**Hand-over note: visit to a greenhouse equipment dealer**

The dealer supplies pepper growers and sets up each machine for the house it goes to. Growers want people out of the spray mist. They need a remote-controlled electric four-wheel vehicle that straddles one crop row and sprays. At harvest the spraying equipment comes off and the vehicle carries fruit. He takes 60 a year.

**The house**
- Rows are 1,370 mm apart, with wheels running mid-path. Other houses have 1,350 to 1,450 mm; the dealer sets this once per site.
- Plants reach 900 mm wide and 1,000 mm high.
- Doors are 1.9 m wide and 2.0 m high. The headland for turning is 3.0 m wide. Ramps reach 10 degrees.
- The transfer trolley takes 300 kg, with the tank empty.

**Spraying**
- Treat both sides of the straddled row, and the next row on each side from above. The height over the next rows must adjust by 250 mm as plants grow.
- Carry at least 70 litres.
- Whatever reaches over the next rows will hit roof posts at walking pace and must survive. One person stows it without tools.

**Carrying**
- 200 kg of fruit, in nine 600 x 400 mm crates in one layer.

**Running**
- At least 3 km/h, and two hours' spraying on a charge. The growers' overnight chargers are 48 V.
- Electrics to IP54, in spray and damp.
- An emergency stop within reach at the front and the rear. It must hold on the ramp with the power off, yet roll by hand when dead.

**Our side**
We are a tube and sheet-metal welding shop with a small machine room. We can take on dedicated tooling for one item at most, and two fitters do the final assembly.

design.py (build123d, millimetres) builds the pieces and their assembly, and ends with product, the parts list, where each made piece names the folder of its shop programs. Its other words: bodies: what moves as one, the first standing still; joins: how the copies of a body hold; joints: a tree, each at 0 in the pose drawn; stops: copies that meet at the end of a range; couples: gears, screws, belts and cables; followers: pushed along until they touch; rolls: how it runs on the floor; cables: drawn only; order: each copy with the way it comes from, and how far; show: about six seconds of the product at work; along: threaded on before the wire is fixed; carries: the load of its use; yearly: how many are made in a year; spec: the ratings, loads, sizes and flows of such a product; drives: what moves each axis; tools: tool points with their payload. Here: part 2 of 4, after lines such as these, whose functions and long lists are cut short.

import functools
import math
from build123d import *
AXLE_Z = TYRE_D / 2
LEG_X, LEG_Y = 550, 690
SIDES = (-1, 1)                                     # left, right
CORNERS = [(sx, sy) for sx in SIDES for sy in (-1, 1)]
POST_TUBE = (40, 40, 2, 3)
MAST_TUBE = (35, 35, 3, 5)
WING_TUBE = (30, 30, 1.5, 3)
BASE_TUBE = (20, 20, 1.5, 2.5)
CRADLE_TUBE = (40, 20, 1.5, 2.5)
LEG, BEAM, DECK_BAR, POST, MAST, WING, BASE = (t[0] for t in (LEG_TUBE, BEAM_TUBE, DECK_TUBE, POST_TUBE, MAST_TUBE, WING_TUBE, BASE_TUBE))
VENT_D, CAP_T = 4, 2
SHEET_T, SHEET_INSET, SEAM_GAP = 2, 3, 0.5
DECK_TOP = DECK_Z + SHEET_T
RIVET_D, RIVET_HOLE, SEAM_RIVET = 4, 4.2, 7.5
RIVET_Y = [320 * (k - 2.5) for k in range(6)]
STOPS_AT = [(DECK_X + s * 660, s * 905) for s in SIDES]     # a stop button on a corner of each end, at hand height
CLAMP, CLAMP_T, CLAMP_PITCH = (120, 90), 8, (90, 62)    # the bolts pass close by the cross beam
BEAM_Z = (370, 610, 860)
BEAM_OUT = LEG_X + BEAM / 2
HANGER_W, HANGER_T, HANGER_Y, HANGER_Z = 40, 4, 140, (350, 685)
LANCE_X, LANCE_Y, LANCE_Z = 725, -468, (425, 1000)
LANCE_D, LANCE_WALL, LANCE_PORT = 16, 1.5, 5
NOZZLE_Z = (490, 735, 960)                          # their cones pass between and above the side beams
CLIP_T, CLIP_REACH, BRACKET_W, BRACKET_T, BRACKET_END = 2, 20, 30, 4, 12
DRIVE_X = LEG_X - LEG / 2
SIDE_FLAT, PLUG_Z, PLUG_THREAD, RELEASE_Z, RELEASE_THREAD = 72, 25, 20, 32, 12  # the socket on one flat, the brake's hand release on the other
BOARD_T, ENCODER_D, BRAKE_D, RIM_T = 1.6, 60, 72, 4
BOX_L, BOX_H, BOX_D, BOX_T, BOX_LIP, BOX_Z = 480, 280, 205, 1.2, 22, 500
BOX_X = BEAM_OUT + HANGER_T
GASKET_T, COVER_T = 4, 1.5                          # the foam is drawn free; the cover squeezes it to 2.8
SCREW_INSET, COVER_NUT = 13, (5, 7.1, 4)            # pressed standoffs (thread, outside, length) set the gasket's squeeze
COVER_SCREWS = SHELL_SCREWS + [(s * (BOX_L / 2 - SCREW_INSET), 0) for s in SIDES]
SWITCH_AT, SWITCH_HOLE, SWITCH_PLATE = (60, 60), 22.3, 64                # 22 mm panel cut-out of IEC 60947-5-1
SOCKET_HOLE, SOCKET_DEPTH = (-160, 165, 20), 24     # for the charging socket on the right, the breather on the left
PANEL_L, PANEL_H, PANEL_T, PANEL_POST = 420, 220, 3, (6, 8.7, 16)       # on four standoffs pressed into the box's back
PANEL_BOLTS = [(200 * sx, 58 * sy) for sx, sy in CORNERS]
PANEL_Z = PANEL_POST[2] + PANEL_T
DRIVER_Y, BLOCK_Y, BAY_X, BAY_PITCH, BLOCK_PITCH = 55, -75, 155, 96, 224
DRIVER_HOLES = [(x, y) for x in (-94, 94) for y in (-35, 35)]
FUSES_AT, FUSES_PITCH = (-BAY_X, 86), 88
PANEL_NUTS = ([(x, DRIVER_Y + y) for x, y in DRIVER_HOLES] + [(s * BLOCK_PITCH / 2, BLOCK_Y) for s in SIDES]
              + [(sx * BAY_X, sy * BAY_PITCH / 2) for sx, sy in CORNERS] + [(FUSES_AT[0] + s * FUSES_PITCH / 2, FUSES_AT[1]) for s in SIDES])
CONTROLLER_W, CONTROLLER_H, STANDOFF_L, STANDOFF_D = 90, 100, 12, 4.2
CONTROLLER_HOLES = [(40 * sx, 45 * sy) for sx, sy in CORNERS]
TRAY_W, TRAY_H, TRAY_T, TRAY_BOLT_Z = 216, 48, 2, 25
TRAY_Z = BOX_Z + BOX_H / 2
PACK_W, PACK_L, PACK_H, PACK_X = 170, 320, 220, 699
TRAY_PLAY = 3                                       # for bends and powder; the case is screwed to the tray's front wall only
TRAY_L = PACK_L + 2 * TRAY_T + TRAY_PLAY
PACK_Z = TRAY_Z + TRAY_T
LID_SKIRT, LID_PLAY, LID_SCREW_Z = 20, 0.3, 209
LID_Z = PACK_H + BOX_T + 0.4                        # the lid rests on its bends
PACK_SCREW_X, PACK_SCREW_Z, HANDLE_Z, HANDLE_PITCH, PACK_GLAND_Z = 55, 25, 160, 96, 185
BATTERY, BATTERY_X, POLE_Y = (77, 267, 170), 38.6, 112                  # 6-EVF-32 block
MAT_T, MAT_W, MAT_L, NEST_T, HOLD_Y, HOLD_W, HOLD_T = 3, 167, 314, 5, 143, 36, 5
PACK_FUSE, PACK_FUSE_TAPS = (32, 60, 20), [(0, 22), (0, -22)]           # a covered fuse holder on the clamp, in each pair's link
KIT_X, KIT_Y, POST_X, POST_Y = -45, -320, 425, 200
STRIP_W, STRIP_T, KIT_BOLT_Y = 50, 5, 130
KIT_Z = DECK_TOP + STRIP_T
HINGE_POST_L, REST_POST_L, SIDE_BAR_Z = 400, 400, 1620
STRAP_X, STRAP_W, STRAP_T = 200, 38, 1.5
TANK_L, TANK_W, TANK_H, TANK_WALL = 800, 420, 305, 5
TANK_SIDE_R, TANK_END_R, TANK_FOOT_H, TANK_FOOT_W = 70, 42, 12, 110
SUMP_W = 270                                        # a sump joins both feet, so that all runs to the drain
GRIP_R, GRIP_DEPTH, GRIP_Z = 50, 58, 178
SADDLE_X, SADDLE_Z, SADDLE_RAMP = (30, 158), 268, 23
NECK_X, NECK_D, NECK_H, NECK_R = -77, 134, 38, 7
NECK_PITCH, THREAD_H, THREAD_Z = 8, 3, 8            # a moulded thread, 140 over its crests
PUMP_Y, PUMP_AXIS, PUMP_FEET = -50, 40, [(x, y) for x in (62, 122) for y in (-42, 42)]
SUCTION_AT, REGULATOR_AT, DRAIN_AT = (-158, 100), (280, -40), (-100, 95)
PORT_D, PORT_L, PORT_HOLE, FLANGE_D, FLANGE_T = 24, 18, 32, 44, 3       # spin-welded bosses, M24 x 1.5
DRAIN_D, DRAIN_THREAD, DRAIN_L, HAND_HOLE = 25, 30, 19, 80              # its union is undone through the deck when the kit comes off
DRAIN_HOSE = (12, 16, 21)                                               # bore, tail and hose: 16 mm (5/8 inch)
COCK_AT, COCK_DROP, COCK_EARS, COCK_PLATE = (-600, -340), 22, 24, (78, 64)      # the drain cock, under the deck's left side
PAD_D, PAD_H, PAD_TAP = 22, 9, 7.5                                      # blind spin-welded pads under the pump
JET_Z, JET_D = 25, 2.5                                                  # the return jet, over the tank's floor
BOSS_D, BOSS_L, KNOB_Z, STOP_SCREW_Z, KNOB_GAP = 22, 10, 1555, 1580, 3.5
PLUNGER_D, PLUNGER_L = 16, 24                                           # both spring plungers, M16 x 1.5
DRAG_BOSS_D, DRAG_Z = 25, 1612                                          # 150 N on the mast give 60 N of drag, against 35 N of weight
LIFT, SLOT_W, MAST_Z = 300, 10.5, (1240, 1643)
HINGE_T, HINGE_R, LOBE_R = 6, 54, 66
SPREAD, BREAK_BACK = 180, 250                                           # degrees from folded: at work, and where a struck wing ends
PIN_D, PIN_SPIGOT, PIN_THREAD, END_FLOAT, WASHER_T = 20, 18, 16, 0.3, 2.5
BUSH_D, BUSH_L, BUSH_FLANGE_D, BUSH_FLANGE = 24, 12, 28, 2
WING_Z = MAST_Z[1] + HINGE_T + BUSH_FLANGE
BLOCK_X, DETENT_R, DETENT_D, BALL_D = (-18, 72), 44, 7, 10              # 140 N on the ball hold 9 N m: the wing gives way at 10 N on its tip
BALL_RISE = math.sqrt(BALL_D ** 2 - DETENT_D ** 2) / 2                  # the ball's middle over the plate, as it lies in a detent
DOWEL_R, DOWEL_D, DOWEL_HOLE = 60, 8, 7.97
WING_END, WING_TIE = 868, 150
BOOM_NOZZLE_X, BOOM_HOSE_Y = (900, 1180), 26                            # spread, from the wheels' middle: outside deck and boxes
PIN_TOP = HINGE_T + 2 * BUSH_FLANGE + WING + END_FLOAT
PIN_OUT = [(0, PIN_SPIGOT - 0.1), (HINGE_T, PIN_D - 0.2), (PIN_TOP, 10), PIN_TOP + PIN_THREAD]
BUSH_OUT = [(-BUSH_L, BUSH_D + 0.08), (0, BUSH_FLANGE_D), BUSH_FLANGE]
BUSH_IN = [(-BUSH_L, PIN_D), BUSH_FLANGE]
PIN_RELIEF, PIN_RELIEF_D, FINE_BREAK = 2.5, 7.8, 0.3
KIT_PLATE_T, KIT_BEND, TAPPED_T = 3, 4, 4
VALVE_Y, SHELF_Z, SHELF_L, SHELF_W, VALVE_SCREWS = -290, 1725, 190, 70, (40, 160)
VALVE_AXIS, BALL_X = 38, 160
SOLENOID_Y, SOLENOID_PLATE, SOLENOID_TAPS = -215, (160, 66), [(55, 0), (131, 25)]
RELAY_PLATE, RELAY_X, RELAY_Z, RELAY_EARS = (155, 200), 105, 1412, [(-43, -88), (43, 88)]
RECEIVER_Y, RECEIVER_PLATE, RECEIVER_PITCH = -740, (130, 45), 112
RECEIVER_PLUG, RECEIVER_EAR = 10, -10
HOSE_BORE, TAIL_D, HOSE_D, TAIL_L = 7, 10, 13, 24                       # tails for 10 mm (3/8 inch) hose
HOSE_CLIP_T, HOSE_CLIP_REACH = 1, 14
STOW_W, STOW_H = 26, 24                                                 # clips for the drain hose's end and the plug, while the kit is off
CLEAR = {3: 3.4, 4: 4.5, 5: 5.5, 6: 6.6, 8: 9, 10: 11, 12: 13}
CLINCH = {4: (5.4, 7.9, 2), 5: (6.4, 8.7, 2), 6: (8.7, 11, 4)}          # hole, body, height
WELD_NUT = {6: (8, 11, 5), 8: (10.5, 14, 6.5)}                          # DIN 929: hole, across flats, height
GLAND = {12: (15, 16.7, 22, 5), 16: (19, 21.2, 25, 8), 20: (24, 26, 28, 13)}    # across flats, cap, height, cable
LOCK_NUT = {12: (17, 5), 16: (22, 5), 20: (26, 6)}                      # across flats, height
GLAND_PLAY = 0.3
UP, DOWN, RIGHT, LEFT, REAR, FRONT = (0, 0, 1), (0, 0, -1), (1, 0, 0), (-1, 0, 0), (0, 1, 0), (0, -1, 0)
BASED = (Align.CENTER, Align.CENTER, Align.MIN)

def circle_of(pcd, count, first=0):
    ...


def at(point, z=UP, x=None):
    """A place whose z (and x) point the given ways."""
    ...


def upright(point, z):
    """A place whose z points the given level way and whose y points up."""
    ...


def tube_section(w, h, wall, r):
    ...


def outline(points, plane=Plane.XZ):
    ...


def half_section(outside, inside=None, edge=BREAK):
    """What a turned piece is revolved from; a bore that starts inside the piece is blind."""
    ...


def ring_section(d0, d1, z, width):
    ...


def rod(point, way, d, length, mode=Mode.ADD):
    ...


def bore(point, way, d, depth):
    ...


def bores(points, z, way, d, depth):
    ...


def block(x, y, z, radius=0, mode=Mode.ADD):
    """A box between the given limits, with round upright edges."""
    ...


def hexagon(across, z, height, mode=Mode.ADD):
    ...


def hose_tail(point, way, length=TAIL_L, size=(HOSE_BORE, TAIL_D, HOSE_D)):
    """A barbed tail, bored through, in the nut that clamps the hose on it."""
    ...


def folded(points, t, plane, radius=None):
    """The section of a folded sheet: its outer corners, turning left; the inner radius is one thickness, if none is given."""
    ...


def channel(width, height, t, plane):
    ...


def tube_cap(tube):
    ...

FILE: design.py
def make_box_gasket():
    with BuildPart() as gasket:
        with BuildSketch():
            RectangleRounded(BOX_L - 4, BOX_H - 4, 4)
            RectangleRounded(BOX_L - 2 * BOX_LIP, BOX_H - 2 * BOX_LIP, 4, mode=Mode.SUBTRACT)
        extrude(amount=GASKET_T)
        bores(COVER_SCREWS, 0, UP, COVER_NUT[1] + 1, GASKET_T)
    return gasket.part


def make_box_cover():
    with BuildPart() as cover:
        block((-BOX_L / 2, BOX_L / 2), (0.5 - BOX_H / 2, BOX_H / 2 - 0.5), (0, COVER_T), 4)
        bores(COVER_SCREWS, 0, UP, CLEAR[5], COVER_T)
        bores([SWITCH_AT], 0, UP, SWITCH_HOLE, COVER_T)
    return cover.part


STANDOFFS = [(BAY_X + x, y) for x, y in CONTROLLER_HOLES]


def make_panel():
    with BuildPart() as panel:
        block((-PANEL_L / 2, PANEL_L / 2), (-PANEL_H / 2, PANEL_H / 2), (0, PANEL_T), 6)
        bores(PANEL_BOLTS, 0, UP, CLEAR[6], PANEL_T)
        bores(PANEL_NUTS, 0, UP, CLINCH[4][0], PANEL_T)
        bores(STANDOFFS, 0, UP, STANDOFF_D, PANEL_T)
    return panel.part


def make_controller_board():
    with BuildPart() as board:
        block((-CONTROLLER_W / 2, CONTROLLER_W / 2), (-CONTROLLER_H / 2, CONTROLLER_H / 2), (0, BOARD_T))
        bores(CONTROLLER_HOLES, 0, UP, 3.2, BOARD_T)
    return board.part


EAR_T, DRIVER_H, BLOCK_H, BAY_H = 4, 44, 32, 40     # bought units: thickness of their ears, heights to their terminals


def make_driver():
    with BuildPart() as driver:
        block((-100, 100), (-50, 50), (0, EAR_T), 4)
        block((-86, 86), (-50, 50), (EAR_T, DRIVER_H - 8), 4)
        block((-80, 80), (-48, -28), (EAR_T, DRIVER_H))     # motor, encoder and supply terminals
        block((-12, 12), (30, 44), (EAR_T, DRIVER_H))       # CAN and enable socket
        for y in range(-20, 21, 10):
            block((-80, 80), (y - 1.5, y + 1.5), (EAR_T, DRIVER_H - 2))
        bores(DRIVER_HOLES, 0, UP, CLEAR[4], EAR_T)
    return driver.part


def make_terminal_block():
    with BuildPart() as terminals:
        block((-118, 118), (-16, 16), (0, EAR_T), 3)
        block((-105, 105), (-16, 16), (EAR_T, BLOCK_H))
        with Locations((0, 0, BLOCK_H)):
            with GridLocations(22.5, 0, 8, 1):
                Box(2, 32, 12, mode=Mode.SUBTRACT)
        bores([(s * BLOCK_PITCH / 2, 0) for s in SIDES], 0, UP, CLEAR[4], EAR_T)
    return terminals.part


def bay_unit(width, radius):
    """A unit with two ears, whose terminals are on its top."""
    with BuildPart() as unit:
        block((-12, 12), (-55, 55), (0, EAR_T), 4)
        block((-width / 2, width / 2), (-40, 40), (0, BAY_H - 6), radius)
        for y in (-22, 22):
            rod((0, y, 0), UP, 16, BAY_H)
        bores([(0, s * BAY_PITCH / 2) for s in SIDES], 0, UP, CLEAR[4], EAR_T)
    return unit.part


def make_contactor():
    return bay_unit(56, 24)


def make_fuse():
    return bay_unit(36, 6)


def make_converter():
    return bay_unit(74, 4)


def make_fuse_block():
    """Seven blade fuses under a clear lid, between two rows of terminals."""
    with BuildPart() as fuses:
        block((-50, 50), (-10, 10), (0, EAR_T), 4)
        block((-38, 38), (-20, 20), (0, BLOCK_H), 3)
        block((-36, 36), (-10, 10), (BLOCK_H, BAY_H), 2)
        bores([(s * FUSES_PITCH / 2, 0) for s in SIDES], 0, UP, CLEAR[4], EAR_T)
    return fuses.part


def floor_fitting(cap, depth):
    """Its M20 thread comes up through the box's floor."""
    with BuildPart() as fitting:
        hexagon(GLAND[20][0], 0, 4)
        revolve(half_section([(-depth, 16), (-8, 20), (0, 22), (4, 24), cap]), Axis.Z)
    return fitting.part


def make_charging_socket():
    return floor_fitting(22, SOCKET_DEPTH)


def make_breather():
    return floor_fitting(9, 9)


SWITCH_DEPTH, STOP_DEPTH, STOP_STROKE, BEZEL_H = 48, 60, 4, 7


def make_stop_contacts():
    """A sealed case under the deck sheet, with its own gland."""
    with BuildPart() as body:
        block((-20, 20), (-16, 16), (-SWITCH_DEPTH, -SHEET_T), 3)
        rod((0, 0, -STOP_DEPTH), UP, 15, STOP_DEPTH - SWITCH_DEPTH)
        bore((0, 0, 0), DOWN, 22, 14.2 + STOP_STROKE)
    return body.part


def make_stop_collar():
    with BuildPart() as collar:
        revolve(outline([(6.1, -13), (11, -13), (11, 0), (15, 0), (15, 12), (6.1, 12)]), Axis.Z)
    return collar.part


def make_stop_button():
    brim = 12 + STOP_STROKE
    with BuildPart() as button:
        revolve(outline([(0, -14), (8, -14), (8, -13), (6, -13), (6, brim), (20, brim), (20, 24), (12, 30), (0, 31)]), Axis.Z)
    return button.part


def make_rotary_switch():
    """Its M22 barrel comes through the cover from behind."""
    with BuildPart() as switch:
        block((-20, 20), (-16, 16), (-SWITCH_DEPTH, -COVER_T), 3)
        rod((0, 0, -COVER_T), UP, 22, COVER_T + BEZEL_H)
        bore((0, 0, BEZEL_H), DOWN, 10.1, 25)
        bore((0, 0, -10), DOWN, 16.2, 4.2)
    return switch.part


def make_switch_knob():
    with BuildPart() as knob:
        rod((0, 0, BEZEL_H), DOWN, 10, 24)
        rod((0, 0, -10.1), DOWN, 16, 4)     # the cam, captive in the switch
        rod((0, 0, BEZEL_H), UP, 20, 2)
        block((-3, 3), (-9, 9), (BEZEL_H, BEZEL_H + 14), 2)
    return knob.part


def make_switch_bezel():
    half = SWITCH_PLATE / 2
    with BuildPart() as bezel:
        block((-half, half), (-half, half), (0, 3), 6)
        chamfer(bezel.edges().group_by(Axis.Z)[-1], 1)
        revolve(outline([(11, 0), (20, 0), (19, BEZEL_H), (11, BEZEL_H)]), Axis.Z)
        bore((0, 0, 0), UP, 22, BEZEL_H)
    return bezel.part


# ================================================================ battery case
TUB_W = PACK_W - 2 * BOX_T
LID_W, LID_L = (size + 2 * (BOX_T + LID_PLAY) for size in (PACK_W, PACK_L))
# Holes in both end walls of the tub: x, z, diameter
TUB_HOLES = [(s * HANDLE_PITCH / 2, HANDLE_Z, CLEAR[5]) for s in SIDES] + [(0, LID_SCREW_Z, CLINCH[5][0]), (0, 8, VENT_D)]    # the last is a drain
TRAY_X = BOX_X + TRAY_W / 2
TRAY_SCREWS = [PACK_X - TRAY_X + s * PACK_SCREW_X for s in SIDES]


def make_battery_tub():
    with BuildPart() as tub:
        extrude(channel(PACK_L, PACK_H, BOX_T, Plane.YZ), TUB_W / 2, both=True)
        for x, z, d in TUB_HOLES:
            bore((x, -PACK_L / 2, z), REAR, d, PACK_L)
        for s in SIDES:
            bore((s * BATTERY_X, PACK_L / 2, PACK_GLAND_Z), FRONT, 16 + GLAND_PLAY, BOX_T)
            bore((s * PACK_SCREW_X, -PACK_L / 2, PACK_SCREW_Z), REAR, CLINCH[6][0], BOX_T)
            bore((0, s * HOLD_Y, 0), UP, WELD_NUT[6][0], BOX_T)
    return tub.part


def make_battery_side():
    with BuildPart() as side:
        with BuildSketch() as plan:
            Rectangle(PACK_L, PACK_H, align=(Align.CENTER, Align.MIN))
            fillet(plan.vertices().group_by(Axis.Y)[0], 2 * BOX_T)
        extrude(amount=BOX_T)
    return side.part


def corner_notch(t):
    """How far a pan's walls end short of its outside."""
    return 3 * t


def pan(width, length, height, t):
    """Four folded walls on a floor with notched corners."""
    extrude(channel(width, height, t, Plane.XZ), length / 2 - corner_notch(t), both=True)
    extrude(channel(length, height, t, Plane.YZ), width / 2 - corner_notch(t), both=True)


LID_HOLE_Z = LID_Z - LID_SCREW_Z


def make_battery_lid():
    """Drawn upside down. Its open corners let out the gas of charging."""
    with BuildPart() as lid:
        pan(LID_W, LID_L, LID_SKIRT, BOX_T)
        bore((0, -LID_L / 2, LID_HOLE_Z), REAR, CLEAR[5], LID_L)
    return lid.part


def make_battery_tray():
    """Both end walls have the case's screw holes, as the other side's tray is this one turned round."""
    with BuildPart() as tray:
        pan(TRAY_W, TRAY_L, TRAY_H, TRAY_T)
        for x in TRAY_SCREWS:
            bore((x, -TRAY_L / 2, TRAY_T + PACK_SCREW_Z), REAR, CLEAR[6], TRAY_L)
        for s in SIDES:
            bore((-TRAY_W / 2, s * HANGER_Y, TRAY_BOLT_Z), RIGHT, CLEAR[8], TRAY_T)
    return tray.part


def floor_pad(t):
    block((-MAT_W / 2, MAT_W / 2), (-MAT_L / 2, MAT_L / 2), (0, t), 4)
    bores([(0, s * HOLD_Y) for s in SIDES], 0, UP, WELD_NUT[6][1] + 3, t)


def make_battery_mat():
    with BuildPart() as mat:
        floor_pad(MAT_T)
    return mat.part


def make_battery_nest():
    """It keeps both batteries from sliding."""
    half_w, half_l = BATTERY_X + BATTERY[0] / 2 + 0.1, BATTERY[1] / 2 + 0.1
    with BuildPart() as nest:
        floor_pad(NEST_T)
        block((-half_w, half_w), (-half_l, half_l), (0, NEST_T), 3, Mode.SUBTRACT)
    return nest.part


def make_battery_clamp():
    with BuildPart() as bar:
        block((-HOLD_W / 2, HOLD_W / 2), (-HOLD_Y - 9, HOLD_Y + 9), (0, HOLD_T), 6)
        bores([(0, s * HOLD_Y) for s in SIDES], 0, UP, CLEAR[6], HOLD_T)
        bores(PACK_FUSE_TAPS, 0, UP, 4, HOLD_T)
    return bar.part


def make_battery():
    w, l, h = BATTERY
    with BuildPart() as battery:
        block((-w / 2, w / 2), (-l / 2, l / 2), (0, h), 4)
        for s in SIDES:
            rod((0, s * POLE_Y, h), UP, 16, 15)
    return battery.part


def make_battery_fuse():
    """Both leads go in at its front end."""
    w, l, h = PACK_FUSE
    with BuildPart() as holder:
        block((-w / 2, w / 2), (-l / 2, l / 2), (0, h), 3)
        bores(PACK_FUSE_TAPS, 0, UP, CLEAR[4], EAR_T)
        bores(PACK_FUSE_TAPS, EAR_T, UP, 9, h)
    return holder.part


def make_handle():
    with BuildPart() as handle:
        extrude(channel(HANDLE_PITCH + 10, 30, 10, Plane.XZ.rotated((0, 180, 0)).shift_origin((0, 0, 30))), 8, both=True)
        bores([(s * HANDLE_PITCH / 2, 0) for s in SIDES], 0, UP, 5, 11)
    return handle.part


# ================================================================ spray kit: frame and boom
BASE_L, CRADLE_L, SIDE_BAR_L = 2 * POST_X - POST, 2 * POST_Y - BASE, 2 * POST_Y - POST
MAST_L, WING_L = MAST_Z[1] - MAST_Z[0], WING_END - BLOCK_X[1]
SLOT_Z = (STOP_SCREW_Z - LIFT - MAST_Z[0] + (SLOT_W - 10) / 2, STOP_SCREW_Z - MAST_Z[0] - (SLOT_W - 10) / 2)
SIDE_BAR_TOP = SIDE_BAR_Z + WING / 2
SHELF_DROP = SHELF_Z - SIDE_BAR_Z + 8


def make_foot_strip():
    half = POST_Y + POST / 2 + 2
    with BuildPart() as strip:
        block((-STRIP_W / 2, STRIP_W / 2), (-half, half), (0, STRIP_T), 4)
        bores([(0, s * KIT_BOLT_Y) for s in SIDES], 0, UP, CLEAR[8], STRIP_T)
        bores([(0, y - KIT_Y) for y in RIVET_Y if abs(y - KIT_Y) < POST_Y], 0, UP, 12, STRIP_T)     # over the heads of the deck's rivets
    return strip.part


def vented_tube(section, length):
    with BuildPart() as tube:
        extrude(tube_section(*section), length / 2, both=True)
        bore((0, -section[1] / 2, 0), REAR, VENT_D, section[1] / 2)     # vent and drain
    return tube.part


def make_base_bar():
    return vented_tube(BASE_TUBE, BASE_L)


def make_cradle_bar():
    return vented_tube(CRADLE_TUBE, CRADLE_L)


def make_side_bar():
    return vented_tube(WING_TUBE, SIDE_BAR_L)


DRAIN_Z = 12


def make_rest_post():
    with BuildPart() as post:
        extrude(tube_section(*POST_TUBE), REST_POST_L)
        bore((0, POST / 2, DRAIN_Z), FRONT, VENT_D, POST / 2)
    return post.part


def make_hinge_post():
    with BuildPart() as post:
        extrude(tube_section(*POST_TUBE), HINGE_POST_L)
        bore((0, POST / 2, DRAIN_Z), FRONT, VENT_D, POST / 2)
        bore((-POST / 2, 0, KNOB_Z - KIT_Z), RIGHT, CLEAR[10], POST / 2)
        bore((-POST / 2, 0, DRAG_Z - KIT_Z), RIGHT, PLUNGER_D + 1, POST / 2)
        bore((0, POST / 2, STOP_SCREW_Z - KIT_Z), FRONT, CLEAR[10], POST / 2)
    return post.part


def tapped_boss(d, thread_d):
    with BuildPart() as boss:
        revolve(half_section([(0, d), BOSS_L]), Axis.Z)
        bore((0, 0, 0), UP, thread_d, BOSS_L)
    return boss.part


def make_weld_boss():
    return tapped_boss(BOSS_D, 10)


def make_drag_boss():
    return tapped_boss(DRAG_BOSS_D, PLUNGER_D)


def make_mast():
    with BuildPart() as mast:
        extrude(tube_section(*MAST_TUBE), MAST_L)
        with BuildSketch(Plane((0, 0, sum(SLOT_Z) / 2), x_dir=UP, z_dir=REAR)):
            SlotCenterToCenter(SLOT_Z[1] - SLOT_Z[0], SLOT_W)
        extrude(amount=MAST, mode=Mode.SUBTRACT)
    return mast.part


DETENTS = [circle_of(2 * DETENT_R, 1, -angle)[0] for angle in (0, SPREAD)]


def make_hinge_plate():
    """The wing's ball drops into a hole when folded and when spread; its dowel meets the lobe when folded and when struck right back."""
    with BuildPart() as plate:
        with BuildSketch():
            Circle(LOBE_R)
            for angle in (0, 180 - BREAK_BACK):
                with Locations(Rot(0, 0, angle) * Pos(0, DOWEL_D / 2)):
                    Rectangle(2 * LOBE_R, 2 * LOBE_R, align=(Align.CENTER, Align.MAX), mode=Mode.SUBTRACT)
            Circle(HINGE_R)
        extrude(amount=HINGE_T)
        bore((0, 0, 0), UP, PIN_SPIGOT + 0.1, HINGE_T)
        bores(DETENTS, 0, UP, DETENT_D, HINGE_T)
    return plate.part


def make_hinge_pin():
    with BuildPart() as pin:
        revolve(half_section(PIN_OUT, edge=FINE_BREAK), Axis.Z)
        revolve(ring_section(PIN_RELIEF_D, PIN_D, PIN_TOP, PIN_RELIEF), Axis.Z, mode=Mode.SUBTRACT)
    return pin.part


def make_hinge_bush():
    with BuildPart() as bush:
        revolve(half_section(BUSH_OUT, BUSH_IN, FINE_BREAK), Axis.Z)
    return bush.part


DOWEL_SUNK = 14


def make_hinge_block():
    with BuildPart() as root:
        block(BLOCK_X, (-WING / 2, WING / 2), (0, WING))
        bore((0, 0, 0), UP, BUSH_D, WING)
        bore((DETENT_R, 0, 0), UP, PLUNGER_D, WING)
        bore((DOWEL_R, 0, 0), UP, DOWEL_HOLE, WING)
    return root.part


def make_wing():
    """It stays dry: a hose feeds the nozzles that are clamped on it."""
    return vented_tube(WING_TUBE, WING_L)


def make_wing_cap():
    return tube_cap(WING_TUBE)


def make_valve_bracket():
    """Its shelf is z = 0; the upright hangs from x = 0."""
    with BuildPart() as bracket:
        extrude(folded([(SHELF_L, 0), (0, 0), (0, -SHELF_DROP)], KIT_PLATE_T, Plane.XZ, KIT_BEND), SHELF_W / 2, both=True)
        bores([(x, 0) for x in VALVE_SCREWS], 0, DOWN, CLEAR[5], KIT_PLATE_T)
    return bracket.part


def tapped_plate(x, y, taps):
    with BuildPart() as plate:
        block(x, y, (0, TAPPED_T), 4)
        bores(taps, 0, UP, 4, TAPPED_T)
    return plate.part


RELAY_TAPS = [(RELAY_X + x, y) for x, y in RELAY_EARS]
COCK_TAPS = [(0, s * COCK_EARS) for s in SIDES]
RECEIVER_TAPS = [(s * RECEIVER_PITCH / 2, RECEIVER_EAR - RECEIVER_PLATE[1] / 2) for s in SIDES]


def make_solenoid_plate():
    return tapped_plate((0, SOLENOID_PLATE[0]), (-SOLENOID_PLATE[1] / 2, SOLENOID_PLATE[1] / 2), SOLENOID_TAPS)


def make_relay_plate():
    with BuildPart() as plate:
        add(tapped_plate((0, RELAY_PLATE[0]), (-RELAY_PLATE[1] / 2, RELAY_PLATE[1] / 2), RELAY_TAPS))
        block((RELAY_X - 35, RELAY_X + 35), (-65, 65), (0, TAPPED_T), 10, Mode.SUBTRACT)       # a window behind the box
    return plate.part


def make_receiver_plate():
    return tapped_plate((-RECEIVER_PLATE[0] / 2, RECEIVER_PLATE[0] / 2), (-RECEIVER_PLATE[1], 0), RECEIVER_TAPS)


def make_cock_plate():
    return tapped_plate((-COCK_PLATE[0] + 16, 16), (-COCK_PLATE[1] / 2, COCK_PLATE[1] / 2), COCK_TAPS)


def make_post_cap():
    """Its slopes lift a drooping wing on to its top."""
    inside, top = POST / 2 - POST_TUBE[2] + 0.02, WING_Z - KIT_Z - REST_POST_L - 0.5
    with BuildPart() as cap:
        block((-POST / 2, POST / 2), (-POST / 2, POST / 2), (0, 1), 3)
        with BuildSketch(Plane.XY.offset(1)):
            RectangleRounded(POST, POST, 3)
        with BuildSketch(Plane.XY.offset(top)):
            RectangleRounded(8, 8, 3)
        loft()
        block((-inside, inside), (-inside, inside), (-14, 0), 2)
        block((2 - inside, inside - 2), (2 - inside, inside - 2), (-14, 0), 1, mode=Mode.SUBTRACT)
    return cap.part


KNOB_SCREW = (POST - MAST) / 2 + BOSS_L + KNOB_GAP


def make_star_knob():
    with BuildPart() as knob:
        with BuildSketch(Plane.XY.offset(16)):
            Circle(40)
            with PolarLocations(46, 7):
                Circle(13, mode=Mode.SUBTRACT)
        extrude(amount=20)
        revolve(outline([(0, -KNOB_SCREW), (4.4, -KNOB_SCREW), (5, 0.6 - KNOB_SCREW), (5, 0), (13, 0), (15, 10), (28, 16), (0, 16)]), Axis.Z)
    return knob.part


PLUNGER_GAP, BALL_STROKE, DRAG_PIN_D = 1, 2, 7.5    # a plunger's body ends this far from what it presses on


def plunger_case(room_d, room_end):
    """z = 0 is the face that it presses on; its spring lies behind the room."""
    revolve(half_section([(PLUNGER_GAP, PLUNGER_D), PLUNGER_GAP + PLUNGER_L]), Axis.Z)
    hexagon(8, PLUNGER_GAP + PLUNGER_L - 5, 5, Mode.SUBTRACT)
    bore((0, 0, room_end), DOWN, room_d, room_end - BALL_RISE)


def make_plunger_body():
    """Its rolled mouth keeps the ball in."""
    with BuildPart() as body:
        plunger_case(BALL_D + 0.1, BALL_RISE + BALL_STROKE + BALL_D / 2)
        with Locations((0, 0, BALL_RISE)):
            Sphere(BALL_D / 2 + 0.05, mode=Mode.SUBTRACT)
    return body.part


def make_plunger_ball():
    with BuildPart() as ball:
        with Locations((0, 0, BALL_RISE)):
            Sphere(BALL_D / 2)
    return ball.part


def make_drag_plunger():
    with BuildPart() as body:
        plunger_case(11, 8)
        bore((0, 0, 0), UP, DRAG_PIN_D + 0.1, 8)
    return body.part


def make_drag_pin():
    with BuildPart() as pin:
        revolve(half_section([(0, DRAG_PIN_D), (5, 10.9), 8]), Axis.Z)
    return pin.part


BOOM_TAIL, BOOM_TIP, BAND_EAR = 32, -34, -8


def boom_nozzle(*tails):
    """Band round the wing, body with its anti-drip diaphragm, and the bayonet cap that keys the tip:
    the fan lies along the wing (x) and opens from straight down to 65 degrees outward."""
    y = BOOM_HOSE_Y
    with BuildPart() as nozzle:
        with BuildSketch(Plane.YZ):
            with Locations((0, WING / 2)):
                add(tube_section(WING + 4, WING + 4, 2, WING_TUBE[3] + 2))
        extrude(amount=10, both=True)
        block((-8, 8), (-EAR_HALF, EAR_HALF), (BAND_EAR - 6, -1), 2)
        block((-10, 10), (-0.75, 0.75), (BAND_EAR - 6, 0), mode=Mode.SUBTRACT)
        bore((0, 0, BAND_EAR), FRONT, CLEAR[5], EAR_HALF)
        bore((0, 0, BAND_EAR), REAR, 5, EAR_HALF)
        block((-6, 6), (WING / 2 + 1, y), (4, 24))
        for z, d, length in ((BOOM_TIP, 9, 6), (-28, 25, 14), (-14, 17, 39)):       # tip, cap, body
            rod((0, y, z), UP, d, length)
        block((-2, 2), (y - 16, y + 16), (-27, -15), 1)
        rod((0, y, -2), REAR, 14, 12)
        rod((0, y + 12, -2), REAR, 22, 10)
        for s in tails:
            hose_tail((s * (BOOM_TAIL - TAIL_L), y, WING / 2), (s, 0, 0))
            bore((0, y, WING / 2), (s, 0, 0), HOSE_BORE, BOOM_TAIL)
        bore((0, y, BOOM_TIP + 5), UP, 6, WING / 2 - BOOM_TIP)
        bore((0, y, BOOM_TIP), UP, 0.8, 6)
        block((-0.5, 5), (y - 0.5, y + 0.5), (BOOM_TIP, BOOM_TIP + 3), mode=Mode.SUBTRACT)
    return nozzle.part


def make_boom_nozzle():
    return boom_nozzle(-1)


def make_boom_tee_nozzle():
    return boom_nozzle(*SIDES)


# ================================================================ spray kit: tank
def thread_turn(x, z, root, crest, half_root, half_crest):
    """One turn of a coarse thread about an upright axis, starting at the rear."""
    with BuildLine() as path:
        Helix(NECK_PITCH, NECK_PITCH, root, center=(0, 0, z))
    section = outline([(root, z - half_root), (crest, z - half_crest), (crest, z + half_crest), (root, z + half_root)])
    with BuildPart() as turn:
        sweep(section, path.wire(), is_frenet=True)
    return turn.part.moved(Location((x, 0, 0), (0, 0, 90)))


@functools.cache
def tank_body(wall=0):
    """The tank's outside, or with a wall the room in it: every face lies that far in."""
    w, top = wall, TANK_H - wall
    with BuildPart() as tank:
        with BuildSketch(Plane.YZ):
            with Locations((0, (TANK_H + TANK_FOOT_H) / 2)):
                RectangleRounded(TANK_W - 2 * w, TANK_H - TANK_FOOT_H - 2 * w, TANK_SIDE_R - w)
        extrude(amount=TANK_L / 2 - w, both=True)
        fillet(tank.faces().filter_by(Axis.X).edges(), TANK_END_R - w)
        for s in SIDES:     # a waist in each end, to lift it by
            bore((s * (TANK_L / 2 - GRIP_DEPTH + GRIP_R), -TANK_W, GRIP_Z), REAR, 2 * (GRIP_R + w), 2 * TANK_W)
            fillet(tank.edges(Select.NEW), 16 - w)
        with BuildSketch(Plane.XZ) as saddle:     # the pump's saddle
            (x0, x1), rise = SADDLE_X, 2 * (TANK_H - SADDLE_Z)
            Polygon((x0 - 2 * SADDLE_RAMP, SADDLE_Z + rise), (x0, SADDLE_Z), (x1, SADDLE_Z), (x1 + 2 * SADDLE_RAMP, SADDLE_Z + rise), align=None)
            fillet(saddle.vertices().group_by(Axis.Y)[0], 16)
            if w:
                offset(amount=w)
        extrude(amount=TANK_W, both=True, mode=Mode.SUBTRACT)
        fillet(tank.edges(Select.NEW), 12 - w)
        with BuildPart(mode=Mode.PRIVATE) as feet:      # under the straps, with the sump between them
            with BuildSketch(Plane.XY.offset(w)) as plan:
                with GridLocations(2 * STRAP_X, 0, 2, 1):
                    RectangleRounded(TANK_FOOT_W - 2 * w, TANK_W - 16 - 2 * w, 17 - w)
                Rectangle(2 * STRAP_X, SUMP_W - 2 * w)
                fillet(plan.vertices().filter_by(lambda v: abs(v.Y) < SUMP_W / 2 + 1), 20 + w)
            extrude(amount=100)
            fillet(feet.faces().filter_by(Axis.Z).edges(), 16 - w)
        add(feet.part)
        fillet(tank.edges(Select.NEW), 4 + w)
        rod((NECK_X, 0, top - 1), UP, NECK_D - 2 * w, NECK_H + 1)
        fillet(tank.edges(Select.NEW), 2 + w)
        fillet(tank.edges().sort_by(Axis.Z)[-1], NECK_R - w)
        for k in range(0 if wall else 2):
            add(thread_turn(NECK_X, TANK_H + THREAD_Z + k * NECK_PITCH, NECK_D / 2 - 0.6, NECK_D / 2 + THREAD_H, 2.2, 1))
        for s in SIDES:     # a curved crease in each flank
            with Locations(Location((0, s * (TANK_W / 2 + 8), 155), (s * 76, 0, 0)) * Location((0, s * 700, 0))):
                Torus(700, 12 + w, mode=Mode.SUBTRACT)
    return tank.part


TANK_PORTS = [SUCTION_AT, REGULATOR_AT]
MOUTH_D = NECK_D - 2 * NECK_R - 10


def make_tank():
    with BuildPart() as tank:
        add(tank_body())
        add(tank_body(TANK_WALL), mode=Mode.SUBTRACT)
        bore((NECK_X, 0, TANK_H + NECK_H), DOWN, MOUTH_D, 2 * TANK_WALL)
        bores(TANK_PORTS, TANK_H, DOWN, PORT_HOLE, 2 * TANK_WALL)
        bore((*DRAIN_AT, 0), UP, DRAIN_D, 2 * TANK_WALL)
    return tank.part


LID_DEPTH = 30


def make_tank_lid():
    r = NECK_D / 2 + THREAD_H + 0.5
    with BuildPart() as lid:
        revolve(outline([(1, 0), (r, 0), (r, -LID_DEPTH), (r + 5.5, -LID_DEPTH), (r + 4.5, -2), (r - 2, 4), (r - 16, 5), (r - 22, 9), (1, 10)]), Axis.Z)
        with Locations((0, 0, -LID_DEPTH)):
            with PolarLocations(r + 5, 16):
                Cylinder(4, LID_DEPTH - 3, align=BASED)
        add(thread_turn(0, THREAD_Z + NECK_PITCH - 3.15 - NECK_H, r + 0.5, r - 3.1, 2.4, 1.2))
    return lid.part


def make_strap():
    """It goes round the tank and under the cradle."""
    with BuildPart() as strap:
        with BuildSketch(Plane.YZ):
            for grow, mode in ((STRAP_T, Mode.ADD), (0, Mode.SUBTRACT)):
                with BuildSketch(mode=mode) as loop:
                    with Locations((0, -grow)):
                        Rectangle(TANK_W + 2 * grow, BASE + TANK_H + 2 * grow, align=(Align.CENTER, Align.MIN))
                    fillet(loop.vertices().group_by(Axis.Y)[-1], TANK_SIDE_R + grow)
                    fillet(loop.vertices().group_by(Axis.Y)[0], BASE_TUBE[3] + grow)
        extrude(amount=STRAP_W / 2, both=True)
    return strap.part


def make_ratchet():
    with BuildPart() as ratchet:
        extrude(channel(STRAP_W + 10, 26, 2.5, Plane.XZ), 55, both=True)
        rod((-STRAP_W / 2 - 5, -25, 15), RIGHT, 20, STRAP_W + 10)
        rod((-STRAP_W / 2 - 5, 45, 20), RIGHT, 10, STRAP_W + 10)
    return ratchet.part


def make_pump_pad():
    with BuildPart() as pad:
        revolve(half_section([(-PAD_H, PAD_D), (-5, 14), 0]), Axis.Z)
        bore((0, 0, 0), DOWN, 5, PAD_TAP)
    return pad.part


def make_tank_boss():
    with BuildPart() as boss:
        revolve(half_section([(-PORT_L, PORT_HOLE), (-FLANGE_T, FLANGE_D), 0], [(-PORT_L, PORT_D), 0]), Axis.Z)
    return boss.part


def make_drain_neck():
    with BuildPart() as neck:
        revolve(half_section([(-TANK_WALL, DRAIN_D), (0, FLANGE_D), (FLANGE_T, DRAIN_THREAD), DRAIN_L], [(-TANK_WALL, 19), DRAIN_L]), Axis.Z)
    return neck.part


UNION_DEPTH, ELBOW_DROP, DRAIN_TIP = 14, 60, 44


def make_drain_elbow():
    """z = 0 is its seal on the neck's end."""
    with BuildPart() as elbow:
        revolve(half_section([(-ELBOW_DROP - 13, 26), (-4, 38), UNION_DEPTH], [(0, DRAIN_THREAD), UNION_DEPTH]), Axis.Z)
        with Locations((0, 0, -3)):
            with PolarLocations(19, 8):
                Cylinder(2, UNION_DEPTH + 2, align=BASED)
        hose_tail((-9, 0, -ELBOW_DROP), LEFT, DRAIN_TIP - 9, DRAIN_HOSE)
        bore((0, 0, 0), DOWN, 19, ELBOW_DROP + 7)
        bore((0, 0, -ELBOW_DROP), LEFT, DRAIN_HOSE[0], DRAIN_TIP)
    return elbow.part


# The drain cock lies along x, about its ball's middle; its stem points out of the vehicle.
COCK_BALL, COCK_STEM, COCK_SPOUT = 26, 50, 64


def make_drain_cock():
    with BuildPart() as cock:
        rod((-20, 0, 0), RIGHT, 36, 40)
        rod((-COCK_STEM, 0, 0), RIGHT, 20, COCK_STEM)
        block((-10, 10), (-10, 10), (0, COCK_DROP))
        block((-10, 10), (-COCK_EARS - 7, COCK_EARS + 7), (COCK_DROP - EAR_T, COCK_DROP), 4)
        rod((0, 0, 0), DOWN, 24, COCK_SPOUT - TAIL_L)
        hose_tail((DRAIN_TIP - TAIL_L, 0, 0), RIGHT, size=DRAIN_HOSE)
        hose_tail((0, 0, TAIL_L - COCK_SPOUT), DOWN, size=DRAIN_HOSE)       # for a hose to the can
        Sphere(COCK_BALL / 2 + 0.05, mode=Mode.SUBTRACT)
        for way, d, depth in ((LEFT, 8.1, COCK_STEM), (RIGHT, DRAIN_HOSE[0], DRAIN_TIP), (DOWN, DRAIN_HOSE[0], COCK_SPOUT)):
            bore((0, 0, 0), way, d, depth)
        bores(COCK_TAPS, COCK_DROP, DOWN, CLEAR[4], EAR_T)
    return cock.part


def make_drain_lever():
    """With its stem and its L-port ball: swung from hanging down to level, it brings the side hole to the spout."""
    with BuildPart() as lever:
        Sphere(COCK_BALL / 2)
        rod((0, 0, 0), LEFT, 8, COCK_STEM + 2)
        rod((-COCK_STEM - 0.5, 0, 0), LEFT, 20, 12)
        block((-COCK_STEM - 11, -COCK_STEM - 3), (-7, 7), (-55, 0), 3)
        bore((-6.5, 0, 0), RIGHT, DRAIN_HOSE[0] + 0.4, COCK_BALL)
        bore((0, 0, 0), FRONT, DRAIN_HOSE[0], COCK_BALL)
    return lever.part


SUCTION_Z, SUCTION_TIP = 30, 36
SHROUD_D, SHROUD_L, SHROUD_WALL, SHROUD_GAP = 22, 45, 2, 6      # the strainer's shroud, and its mouth over the sump's floor


def make_suction_pipe():
    """Screw-in elbow, dip pipe and 40 mesh strainer in a shroud that is open only at its foot, so that it empties the sump before it draws air."""
    floor = TANK_WALL + SHROUD_GAP - TANK_H - FLANGE_T
    with BuildPart() as pipe:
        revolve(half_section([(floor, SHROUD_D), (floor + SHROUD_L, 14), (-PORT_L, PORT_D), (0, 32), (4, 24), SUCTION_Z + 14]), Axis.Z)
        hose_tail((11, 0, SUCTION_Z), RIGHT, SUCTION_TIP - 11)
        bore((0, 0, floor + 2), UP, 10, SUCTION_Z + 3 - floor)
        bore((0, 0, SUCTION_Z), RIGHT, HOSE_BORE, SUCTION_TIP)
        bore((0, 0, floor), UP, SHROUD_D - 2 * SHROUD_WALL, SHROUD_L - SHROUD_WALL)     # the room for the mesh thimble
    return pipe.part


# The pump lies along x, on z = 0.
PUMP_PORT_X, PUMP_PORT_Y, PUMP_FOOT_T = 30, 62, 6
PUMP_JOINT, PUMP_CAP, PUMP_END, TIE_HEAD = 88, 144, 164, 158
TIE_BOLTS = [(y, PUMP_AXIS + z) for y, z in circle_of(54, 2, 45)]


def tie_holes(x, d, depth):
    for y, z in TIE_BOLTS:
        bore((x, y, z), RIGHT, d, depth)

def make_pump_motor():
    with BuildPart() as motor:
        rod((PUMP_JOINT, 0, PUMP_AXIS), RIGHT, 66, PUMP_CAP - PUMP_JOINT)
        bore((PUMP_JOINT, 0, PUMP_AXIS), RIGHT, 41, 52)
        bore((PUMP_JOINT, 0, PUMP_AXIS), RIGHT, 8.06, 56)
        tie_holes(PUMP_JOINT, CLEAR[4], 56)
    return motor.part


def make_pump_end_cap():
    with BuildPart() as cap:
        rod((PUMP_CAP, 0, PUMP_AXIS), RIGHT, 66, PUMP_END - PUMP_CAP)
        fillet(cap.edges().sort_by(Axis.X)[-1], 6)
        bore((PUMP_CAP, 0, PUMP_AXIS), RIGHT, 8.06, 12)
        tie_holes(PUMP_CAP, CLEAR[4], 20)
        tie_holes(TIE_HEAD, 8, 6)
    return cap.part


def make_pump_head():
    """Pressure switch, valve head, diaphragm housing and the foot under the motor."""
    with BuildPart() as head:
        with BuildSketch(Plane.YZ.offset(52)):
            with Locations((0, PUMP_AXIS)):
                RectangleRounded(68, 68, 22)
        extrude(amount=36)
        with Locations(at((52, 0, PUMP_AXIS), LEFT)):
            Cone(32, 16, 34, align=BASED)
        block((10, 22), (-13, 13), (PUMP_AXIS - 10, PUMP_AXIS + 10), 3)
        block((54, 130), (-50, 50), (0, PUMP_FOOT_T), 8)
        block((54, 88), (-12, 12), (0, 10))
        rod((PUMP_PORT_X, -38, PUMP_AXIS), REAR, 20, 76)
        for s in SIDES:
            hose_tail((PUMP_PORT_X, s * 38, PUMP_AXIS), (0, s, 0))
        for y, z in circle_of(62, 4, 45):
            rod((52, y, PUMP_AXIS + z), LEFT, 8, 6)
        bore((PUMP_PORT_X, -PUMP_PORT_Y, PUMP_AXIS), REAR, HOSE_BORE, 2 * PUMP_PORT_Y)
        bore((PUMP_JOINT, 0, PUMP_AXIS), LEFT, 46, 29)
        tie_holes(PUMP_JOINT - 12, 4, 12)
        bores(PUMP_FEET, 0, UP, CLEAR[5], PUMP_FOOT_T)
    return head.part


def make_pump_rotor():
    with BuildPart() as rotor:
        rod((70, 0, PUMP_AXIS), RIGHT, 8, 85)
        rod((92, 0, PUMP_AXIS), RIGHT, 40, 47.5)
    return rotor.part


WOBBLE_SCREW = (78, 0, PUMP_AXIS + 9)


def make_wobble_plate():
    """Its slanted face strokes the diaphragm's chambers in turn."""
    slant = math.radians(6)
    with BuildPart() as plate:
        rod((62, 0, PUMP_AXIS), (math.cos(slant), 0, math.sin(slant)), 44, 8)
        rod((66, 0, PUMP_AXIS), RIGHT, 18, 18)
        bore((70, 0, PUMP_AXIS), RIGHT, 8.02, 14)
        bore(WOBBLE_SCREW, DOWN, 4, 9)
    return plate.part


REGULATOR_Z, REGULATOR_TIP, REGULATOR_OUT = 11, 46, 9


JET_END = TANK_FOOT_H + TANK_WALL + JET_Z - TANK_H - FLANGE_T


def make_regulator():
    """What the nozzles don't take, 2 l/min at the least, goes down the stem to a venturi jet that sweeps the floor with four times as much."""
    with BuildPart() as regulator:
        revolve(half_section([(JET_END, 22), (JET_END + 45, 16), (-PORT_L, PORT_D), (0, 46), (20, 30), 32]), Axis.Z)
        hose_tail((0, -22, REGULATOR_Z), FRONT)
        bore((0, 0, REGULATOR_Z), FRONT, HOSE_BORE, REGULATOR_TIP)
        for s in SIDES:
            hose_tail((s * REGULATOR_OUT, 18, REGULATOR_Z), REAR, REGULATOR_TIP - 18)
            bore((s * REGULATOR_OUT, 0, REGULATOR_Z), REAR, HOSE_BORE, REGULATOR_TIP)
        bore((0, 0, 6), UP, 28, 10)
        bore((0, 0, 6), DOWN, 10, -JET_END - 36)
        bore((0, 0, JET_END), UP, JET_D, 50)
        bore((0, 0, JET_END), UP, 9, 32)
        bore((-11, 0, JET_END + 29), RIGHT, 10, 22)     # the jet draws the tank's liquid in here
    return regulator.part


def make_regulator_cap():
    with BuildPart() as cap:
        rod((0, 0, 20), UP, 62, 48)
        fillet(cap.edges().sort_by(Axis.Z)[-1], 8)
        rod((0, -18, 41), FRONT, 38, 15)
        bore((0, 0, 20), UP, 30, 12)
        bore((0, -33, 41), REAR, 32.5, 8)
        bore((0, -25, 41), REAR, 10, 8)
    return cap.part


def make_gauge():
    with BuildPart() as gauge:
        rod((0, -25, 41), FRONT, 32, 10)
        rod((0, -25, 41), REAR, 10, 7)
    return gauge.part


# The lance valve lies along x, on z = 0.
VALVE_JOINT, VALVE_IN, VALVE_OUT = 100, 256, 60
VALVE_COVER_SCREWS = [(x, z) for x in (14, 88) for z in (14, 62)]


def make_valve_actuator():
    with BuildPart() as actuator:
        block((2, VALVE_JOINT), (-40, 40), (0, 76))
        fillet(actuator.edges().filter_by(Axis.Y), 10)
        rod((52, -40, 58), REAR, 56, 80)
        bore((VALVE_JOINT, 0, VALVE_AXIS), LEFT, 10.1, 16)
        bore((VALVE_SCREWS[0], 0, 0), UP, 5, 12)
        for x, z in VALVE_COVER_SCREWS:
            bore((x, -40, z), REAR, 3, 8)
    return actuator.part


def make_valve_cover():
    with BuildPart() as cover:
        block((4, VALVE_JOINT - 2), (-44, -40), (2, 74))
        fillet(cover.edges().filter_by(Axis.Y), 8)
        rod((52, -40, 58), FRONT, 52, 4)
        for x, z in VALVE_COVER_SCREWS:
            bore((x, -44, z), REAR, CLEAR[3], 4)
    return cover.part


def make_valve_body():
    with BuildPart() as body:
        revolve(outline([(VALVE_JOINT + x, VALVE_AXIS + r) for x, r in ((0, 0), (0, 24), (22, 24), (34, 37), (86, 37), (98, 17), (132, 15), (132, 0))]),
                Axis((0, 0, VALVE_AXIS), RIGHT))
        block((BALL_X - 18, BALL_X + 18), (-16, 16), (0, 14), 4)
        hose_tail((VALVE_IN - 24, 0, VALVE_AXIS), RIGHT)
        hose_tail((BALL_X, -36, VALVE_AXIS), FRONT)
        with Locations((BALL_X, 0, VALVE_AXIS)):
            Sphere(16.05, mode=Mode.SUBTRACT)
        bore((BALL_X, 0, VALVE_AXIS), LEFT, 10.1, BALL_X - VALVE_JOINT)
        bore((BALL_X, 0, VALVE_AXIS), RIGHT, HOSE_BORE, VALVE_IN - BALL_X)
        bore((BALL_X, 0, VALVE_AXIS), FRONT, HOSE_BORE, VALVE_OUT)
        bore((VALVE_SCREWS[1], 0, 0), UP, 5, 12)
    return body.part


def make_valve_ball():
    """An L port: a quarter turn brings its side hole to the outlet."""
    with BuildPart() as ball:
        with Locations((BALL_X, 0, VALVE_AXIS)):
            Sphere(16)
        rod((BALL_X, 0, VALVE_AXIS), LEFT, 10, BALL_X - VALVE_JOINT + 15)
        bore((BALL_X - 5, 0, VALVE_AXIS), RIGHT, 8, 22)
        bore((BALL_X, 0, VALVE_AXIS), UP, HOSE_BORE, 17)
    return ball.part


SOLENOID_Z, SOLENOID_TIP, SOLENOID_PORTS = 18, 42, (122, 140)


def make_solenoid_valve():
    with BuildPart() as valve:
        block((48, 151), (-16, 16), (0, EAR_T), 4)
        block((123, 139), (0, 32), (0, EAR_T), 4)
        rod((64, 0, SOLENOID_Z + 2), RIGHT, 36, 48)
        block((112, 151), (-18, 18), (0, 36), 4)
        for x in SOLENOID_PORTS:
            hose_tail((x, -18, SOLENOID_Z), FRONT)
            bore((x, 0, SOLENOID_Z), FRONT, HOSE_BORE, SOLENOID_TIP)
        hose_tail((151, 0, SOLENOID_Z + 6), RIGHT)
        bore((116, 0, SOLENOID_Z + 4), RIGHT, HOSE_BORE, 32)
        bore((146, 0, SOLENOID_Z + 6), RIGHT, HOSE_BORE, 30)
        bores(SOLENOID_TAPS, 0, UP, CLEAR[4], EAR_T)
    return valve.part


RELAY_BOX = (100, 160, 60)


def make_relay_box():
    w, h, d = RELAY_BOX
    with BuildPart() as box:
        block((-w / 2, w / 2), (-h / 2 - 15, h / 2 + 15), (0, EAR_T), 4)
        block((-w / 2, w / 2), (-h / 2, h / 2), (0, d), 10)
        fillet(box.edges().group_by(Axis.Z)[-1], 4)
        rod((0, -h / 2, 35), FRONT, 24, 22)         # the kit's one sealed plug
        for x in (-30, 0, 30):
            rod((x, h / 2, 35), REAR, 14, 12)
        bores(RELAY_EARS, 0, UP, CLEAR[4], EAR_T)
    return box.part


def make_receiver():
    with BuildPart() as receiver:
        block((-RECEIVER_PITCH / 2 - 7, RECEIVER_PITCH / 2 + 7), (RECEIVER_EAR - 8, RECEIVER_EAR + 8), (0, EAR_T), 4)
        block((-48, 48), (-22, 18), (0, 55), 6)
        fillet(receiver.edges().group_by(Axis.Z)[-1], 5)
        rod((-48, RECEIVER_PLUG, 28), LEFT, 12, 10)
        bores([(s * RECEIVER_PITCH / 2, RECEIVER_EAR) for s in SIDES], 0, UP, CLEAR[4], EAR_T)
    return receiver.part


TEE_DROP, TEE_TIP, TEE_TOP = DECK_BAR + HOSE_CLIP_T + HOSE_D / 2, 36, 38


def make_deck_tee():
    """Bulkhead tee; z = 0 is the deck sheet's underside."""
    with BuildPart() as tee:
        rod((0, 0, 0), UP, 16, TEE_TOP - 24)
        rod((0, 0, 0), DOWN, 24, TEE_DROP + 10)
        hose_tail((0, 0, TEE_TOP - 24), UP)
        for s in SIDES:
            hose_tail((s * 10, 0, -TEE_DROP), (s, 0, 0), TEE_TIP - 10)
        bore((0, 0, TEE_TOP), DOWN, HOSE_BORE + 0.4, TEE_TOP + TEE_DROP + 5)
        bore((-TEE_TIP, 0, -TEE_DROP), RIGHT, HOSE_BORE, 2 * TEE_TIP)
    return tee.part


def make_grommet(hole):
    with BuildPart() as grommet:
        revolve(half_section([(-2, hole + 1), (0, hole), (SHEET_T, hole + 6), SHEET_T + 2], [(-2, 8.4), SHEET_T + 2]), Axis.Z)
    return grommet.part


def make_stow_clip():
    """Its sprung legs lean in."""
    half = STOW_W / 2
    with BuildPart() as clip:
        extrude(folded([(3 - half, STOW_H), (-half, 0), (half, 0), (half - 3, STOW_H)], HOSE_CLIP_T, Plane.XZ), 6, both=True)
        bore((0, 0, 0), UP, RIVET_HOLE, HOSE_CLIP_T)
    return clip.part


# ================================================================ lances
LANCE_L = LANCE_Z[1] - LANCE_Z[0]
SOCKET, EAR_X, EAR_HALF = 16, -18, 7


def make_lance():
    with BuildPart() as lance:
        with BuildSketch():
            Circle(LANCE_D / 2)
            Circle(LANCE_D / 2 - LANCE_WALL, mode=Mode.SUBTRACT)
        extrude(amount=LANCE_L)
        for z in NOZZLE_Z:
            bore((0, 0, z - LANCE_Z[0]), RIGHT, LANCE_PORT, LANCE_D)
    return lance.part


def make_nozzle():
    """Saddle, anti-drip body and adjustable cone cap, pointing along x."""
    with BuildPart() as nozzle:
        rod((0, 0, -14), UP, 28, 28)
        revolve(outline([(0, 0), (0, 9), (24, 9), (24, 14), (42, 14), (42, 18), (48, 21), (98, 21), (104, 17), (112, 16), (118, 8), (118, 0)], Plane.XY), Axis.X)
        for y, z in circle_of(44, 12, 15):
            bore((54, y, z), RIGHT, 5, 40)
        block((EAR_X - 6, 0), (-EAR_HALF, EAR_HALF), (-8, 8), 2)
        block((EAR_X - 6, 0), (-0.75, 0.75), (-14, 14), mode=Mode.SUBTRACT)
        bore((EAR_X, 0, 0), REAR, CLEAR[5], EAR_HALF)
        bore((EAR_X, 0, 0), FRONT, 5, EAR_HALF)
        bore((0, 0, -14), UP, LANCE_D, 28)
        bore((0, 0, 0), RIGHT, LANCE_PORT, 114)
        bore((0, 0, 0), RIGHT, 1.2, 118)
    return nozzle.part


def make_lance_plug():
    with BuildPart() as plug:
        hexagon(22, -6, 6 + SOCKET)
        bore((0, 0, 0), UP, LANCE_D, SOCKET)
    return plug.part


def make_lance_tail():
    with BuildPart() as tail:
        hexagon(22, -SOCKET, SOCKET + 6)
        hose_tail((0, 0, 6), UP)
        bore((0, 0, 0), DOWN, LANCE_D, SOCKET)
        bore((0, 0, 0), UP, HOSE_BORE, 6)
    return tail.part


def make_pipe_clip(d, t, reach, hole):
    with BuildPart() as clip:
        rod((0, 0, -9), UP, d + 2 * t, 18)
        block((0, reach + 9), (d / 2, d / 2 + t), (-9, 9))
        bore((0, 0, -9), UP, d, 18)
        bore((reach, d / 2, 0), REAR, hole, t)
    return clip.part


# ================================================================ standard parts
def shank(d, length):
    revolve(outline([(0, 0), (d / 2, 0), (d / 2, 0.5 - length), (d / 2 - 0.5, -length), (0, -length)]), Axis.Z)


def make_cap_screw(d, length):
    head, key = {4: (7, 3), 5: (8.5, 4), 6: (10, 5), 8: (13, 6), 10: (16, 8)}[d]
    with BuildPart() as screw:
        Cylinder(head / 2, d, align=BASED)
        chamfer(screw.edges().sort_by(Axis.Z)[-1], d / 12)
        hexagon(key, 0.45 * d, d, Mode.SUBTRACT)
        shank(d, length)
    return screw.part


def make_button_screw(d, length):
    head, height, key = {5: (9.5, 2.75, 3), 6: (10.5, 3.3, 4), 8: (14, 4.4, 5)}[d]
    with BuildPart() as screw:
        Cylinder(head / 2, height, align=BASED)
        fillet(screw.edges().sort_by(Axis.Z)[-1], 0.8 * height)
        hexagon(key, 0.35 * height, height, Mode.SUBTRACT)
        shank(d, length)
    return screw.part


def make_pan_screw(d, length):
    head, height = {3: (5.6, 2.4), 4: (8, 3.1), 5: (9.5, 3.7)}[d]
    with BuildPart() as screw:
        Cylinder(head / 2, height, align=BASED)
        fillet(screw.edges().sort_by(Axis.Z)[-1], height / 2)
        with Locations((0, 0, height)):
            Box(d, d / 5, height, mode=Mode.SUBTRACT)
            Box(d / 5, d, height, mode=Mode.SUBTRACT)
        shank(d, length)
    return screw.part


ACROSS = {6: 10, 8: 13, 10: 16, 12: 18}


def make_hex_bolt(d, length):
    with BuildPart() as bolt:
        hexagon(ACROSS[d], 0, {6: 4, 8: 5.3, 10: 6.4, 12: 7.5}[d])
        shank(d, length)
    return bolt.part


def make_nut(d, height, collar=0):
    with BuildPart() as nut:
        hexagon(ACROSS[d], 0, height)
        if collar:
            rod((0, 0, height), UP, ACROSS[d] - 1, collar)
        bore((0, 0, 0), UP, d, height + collar)
    return nut.part


def make_gland_nut(d):
    across, height = LOCK_NUT[d]
    with BuildPart() as nut:
        hexagon(across, 0, height)
        bore((0, 0, 0), UP, d, height)
    return nut.part


def make_washer(bore_d, outside, t):
    with BuildPart() as washer:
        revolve(ring_section(bore_d, outside, 0, t), Axis.Z)
    return washer.part


def make_pin(d, z0, z1):
    with BuildPart() as pin:
        revolve(half_section([(z0, d), z1], edge=0.2 if z1 - z0 < 5 else 0.6), Axis.Z)
    return pin.part


def make_clinch_nut(d):
    hole, body, height = CLINCH[d]
    with BuildPart() as nut:
        rod((0, 0, 0), UP, body, height)
        rod((0, 0, 0), DOWN, hole, 0.9)
        bore((0, 0, height), DOWN, d, height + 0.9)
    return nut.part


def make_weld_nut(d):
    hole, across, height = WELD_NUT[d]
    with BuildPart() as nut:
        hexagon(across, 0, height)
        rod((0, 0, 0), DOWN, hole - 0.1, 0.7)
        bore((0, 0, height), DOWN, d, height + 0.7)
    return nut.part


def make_set_screw(d, length):
    with BuildPart() as screw:
        shank(d, length)
        hexagon(d / 2, -d / 2, d / 2, Mode.SUBTRACT)
    return screw.part


def make_stud(d, length):
    with BuildPart() as stud:
        revolve(outline([(0, 0), (d / 2, 0), (d / 2, length - 0.6), (d / 2 - 0.6, length), (0, length)]), Axis.Z)
    return stud.part


def make_rivet(grip):
    with BuildPart() as rivet:
        revolve(outline([(0, 2.4), (2, 2), (3.5, 0), (RIVET_D / 2, 0), (RIVET_D / 2, -grip), (3.5, -grip), (2, -grip - 2), (0, -grip - 2.4)]), Axis.Z)
    return rivet.part


def make_gland(d):
    across, cap, height, cable = GLAND[d]
    with BuildPart() as gland:
        hexagon(across, 0, 3.5)
        revolve(outline([(0, -8), (d / 2, -8), (d / 2, 0), (d / 2 - 0.4, 0), (d / 2 - 0.4, 5.5), (cap / 2, 5.5), (cap / 2, height - 5), (d / 2 - 0.4, height), (0, height)]), Axis.Z)
        bore((0, 0, -8), UP, cable + 0.2, height + 8)
    return gland.part


# ================================================================ places
DRIVES = [at((sx * DRIVE_X, sy * LEG_Y, AXLE_Z), (sx, 0, 0), (0, -sy, 0)) for sx, sy in CORNERS]     # sockets toward the middle
DRIVE_SOCKETS = [drive * at((SIDE_FLAT, 0, PLUG_Z), RIGHT) for drive in DRIVES]
RELEASES = [drive * at((-SIDE_FLAT, 0, RELEASE_Z), LEFT) for drive in DRIVES]
BOXES = [upright((s * BOX_X, 0, BOX_Z), (s, 0, 0)) for s in SIDES]
LEFT_BOX, RIGHT_BOX = BOXES
BOX_ENDS = [box * Rot(0, 0, 90 - 90 * s * end) * Pos(BOX_L / 2, 0, 0) for box, s in zip(BOXES, SIDES) for end in (-1, 1)]
PANELS = [box * Pos(0, 0, PANEL_Z) for box in BOXES]
LEFT_PANEL, RIGHT_PANEL = PANELS
COVER_Z = BOX_D - BOX_T + COVER_NUT[2]
SWITCHES = [box * Pos(*SWITCH_AT, COVER_Z + COVER_T) for box in BOXES]
LEFT_SWITCH, RIGHT_SWITCH = SWITCHES
STOPS = [Pos(x, y, DECK_TOP) for x, y in STOPS_AT]
CONTROLLER = LEFT_PANEL * Pos(BAY_X, 0, STANDOFF_L - PANEL_T)
PACKS = [Pos(s * PACK_X, -TRAY_PLAY / 2, PACK_Z) for s in SIDES]
TRAYS = [at((s * TRAY_X, 0, TRAY_Z), UP, (s, 0, 0)) for s in SIDES]
LANCES = [at((s * LANCE_X, LANCE_Y, 0), UP, (-s, 0, 0)) for s in SIDES]
CLIPS = [at((s * LANCE_X, LANCE_Y, z), (0, 0, -s), (-s, 0, 0)) for s in SIDES for z in BEAM_Z[1:]]
BRACKET_Y = LANCE_Y + LANCE_D / 2 + CLIP_T
CLAMP_BOLTS = [(sx * LEG_X + a * CLAMP_PITCH[0] / 2, sy * LEG_Y + b * CLAMP_PITCH[1] / 2) for sx, sy in CORNERS for a, b in CORNERS]
HANGERS = [upright((sx * BEAM_OUT, sy * HANGER_Y, HANGER_Z[0]), (sx, 0, 0)) for sx, sy in CORNERS]
KIT = Pos(KIT_X, KIT_Y, 0)
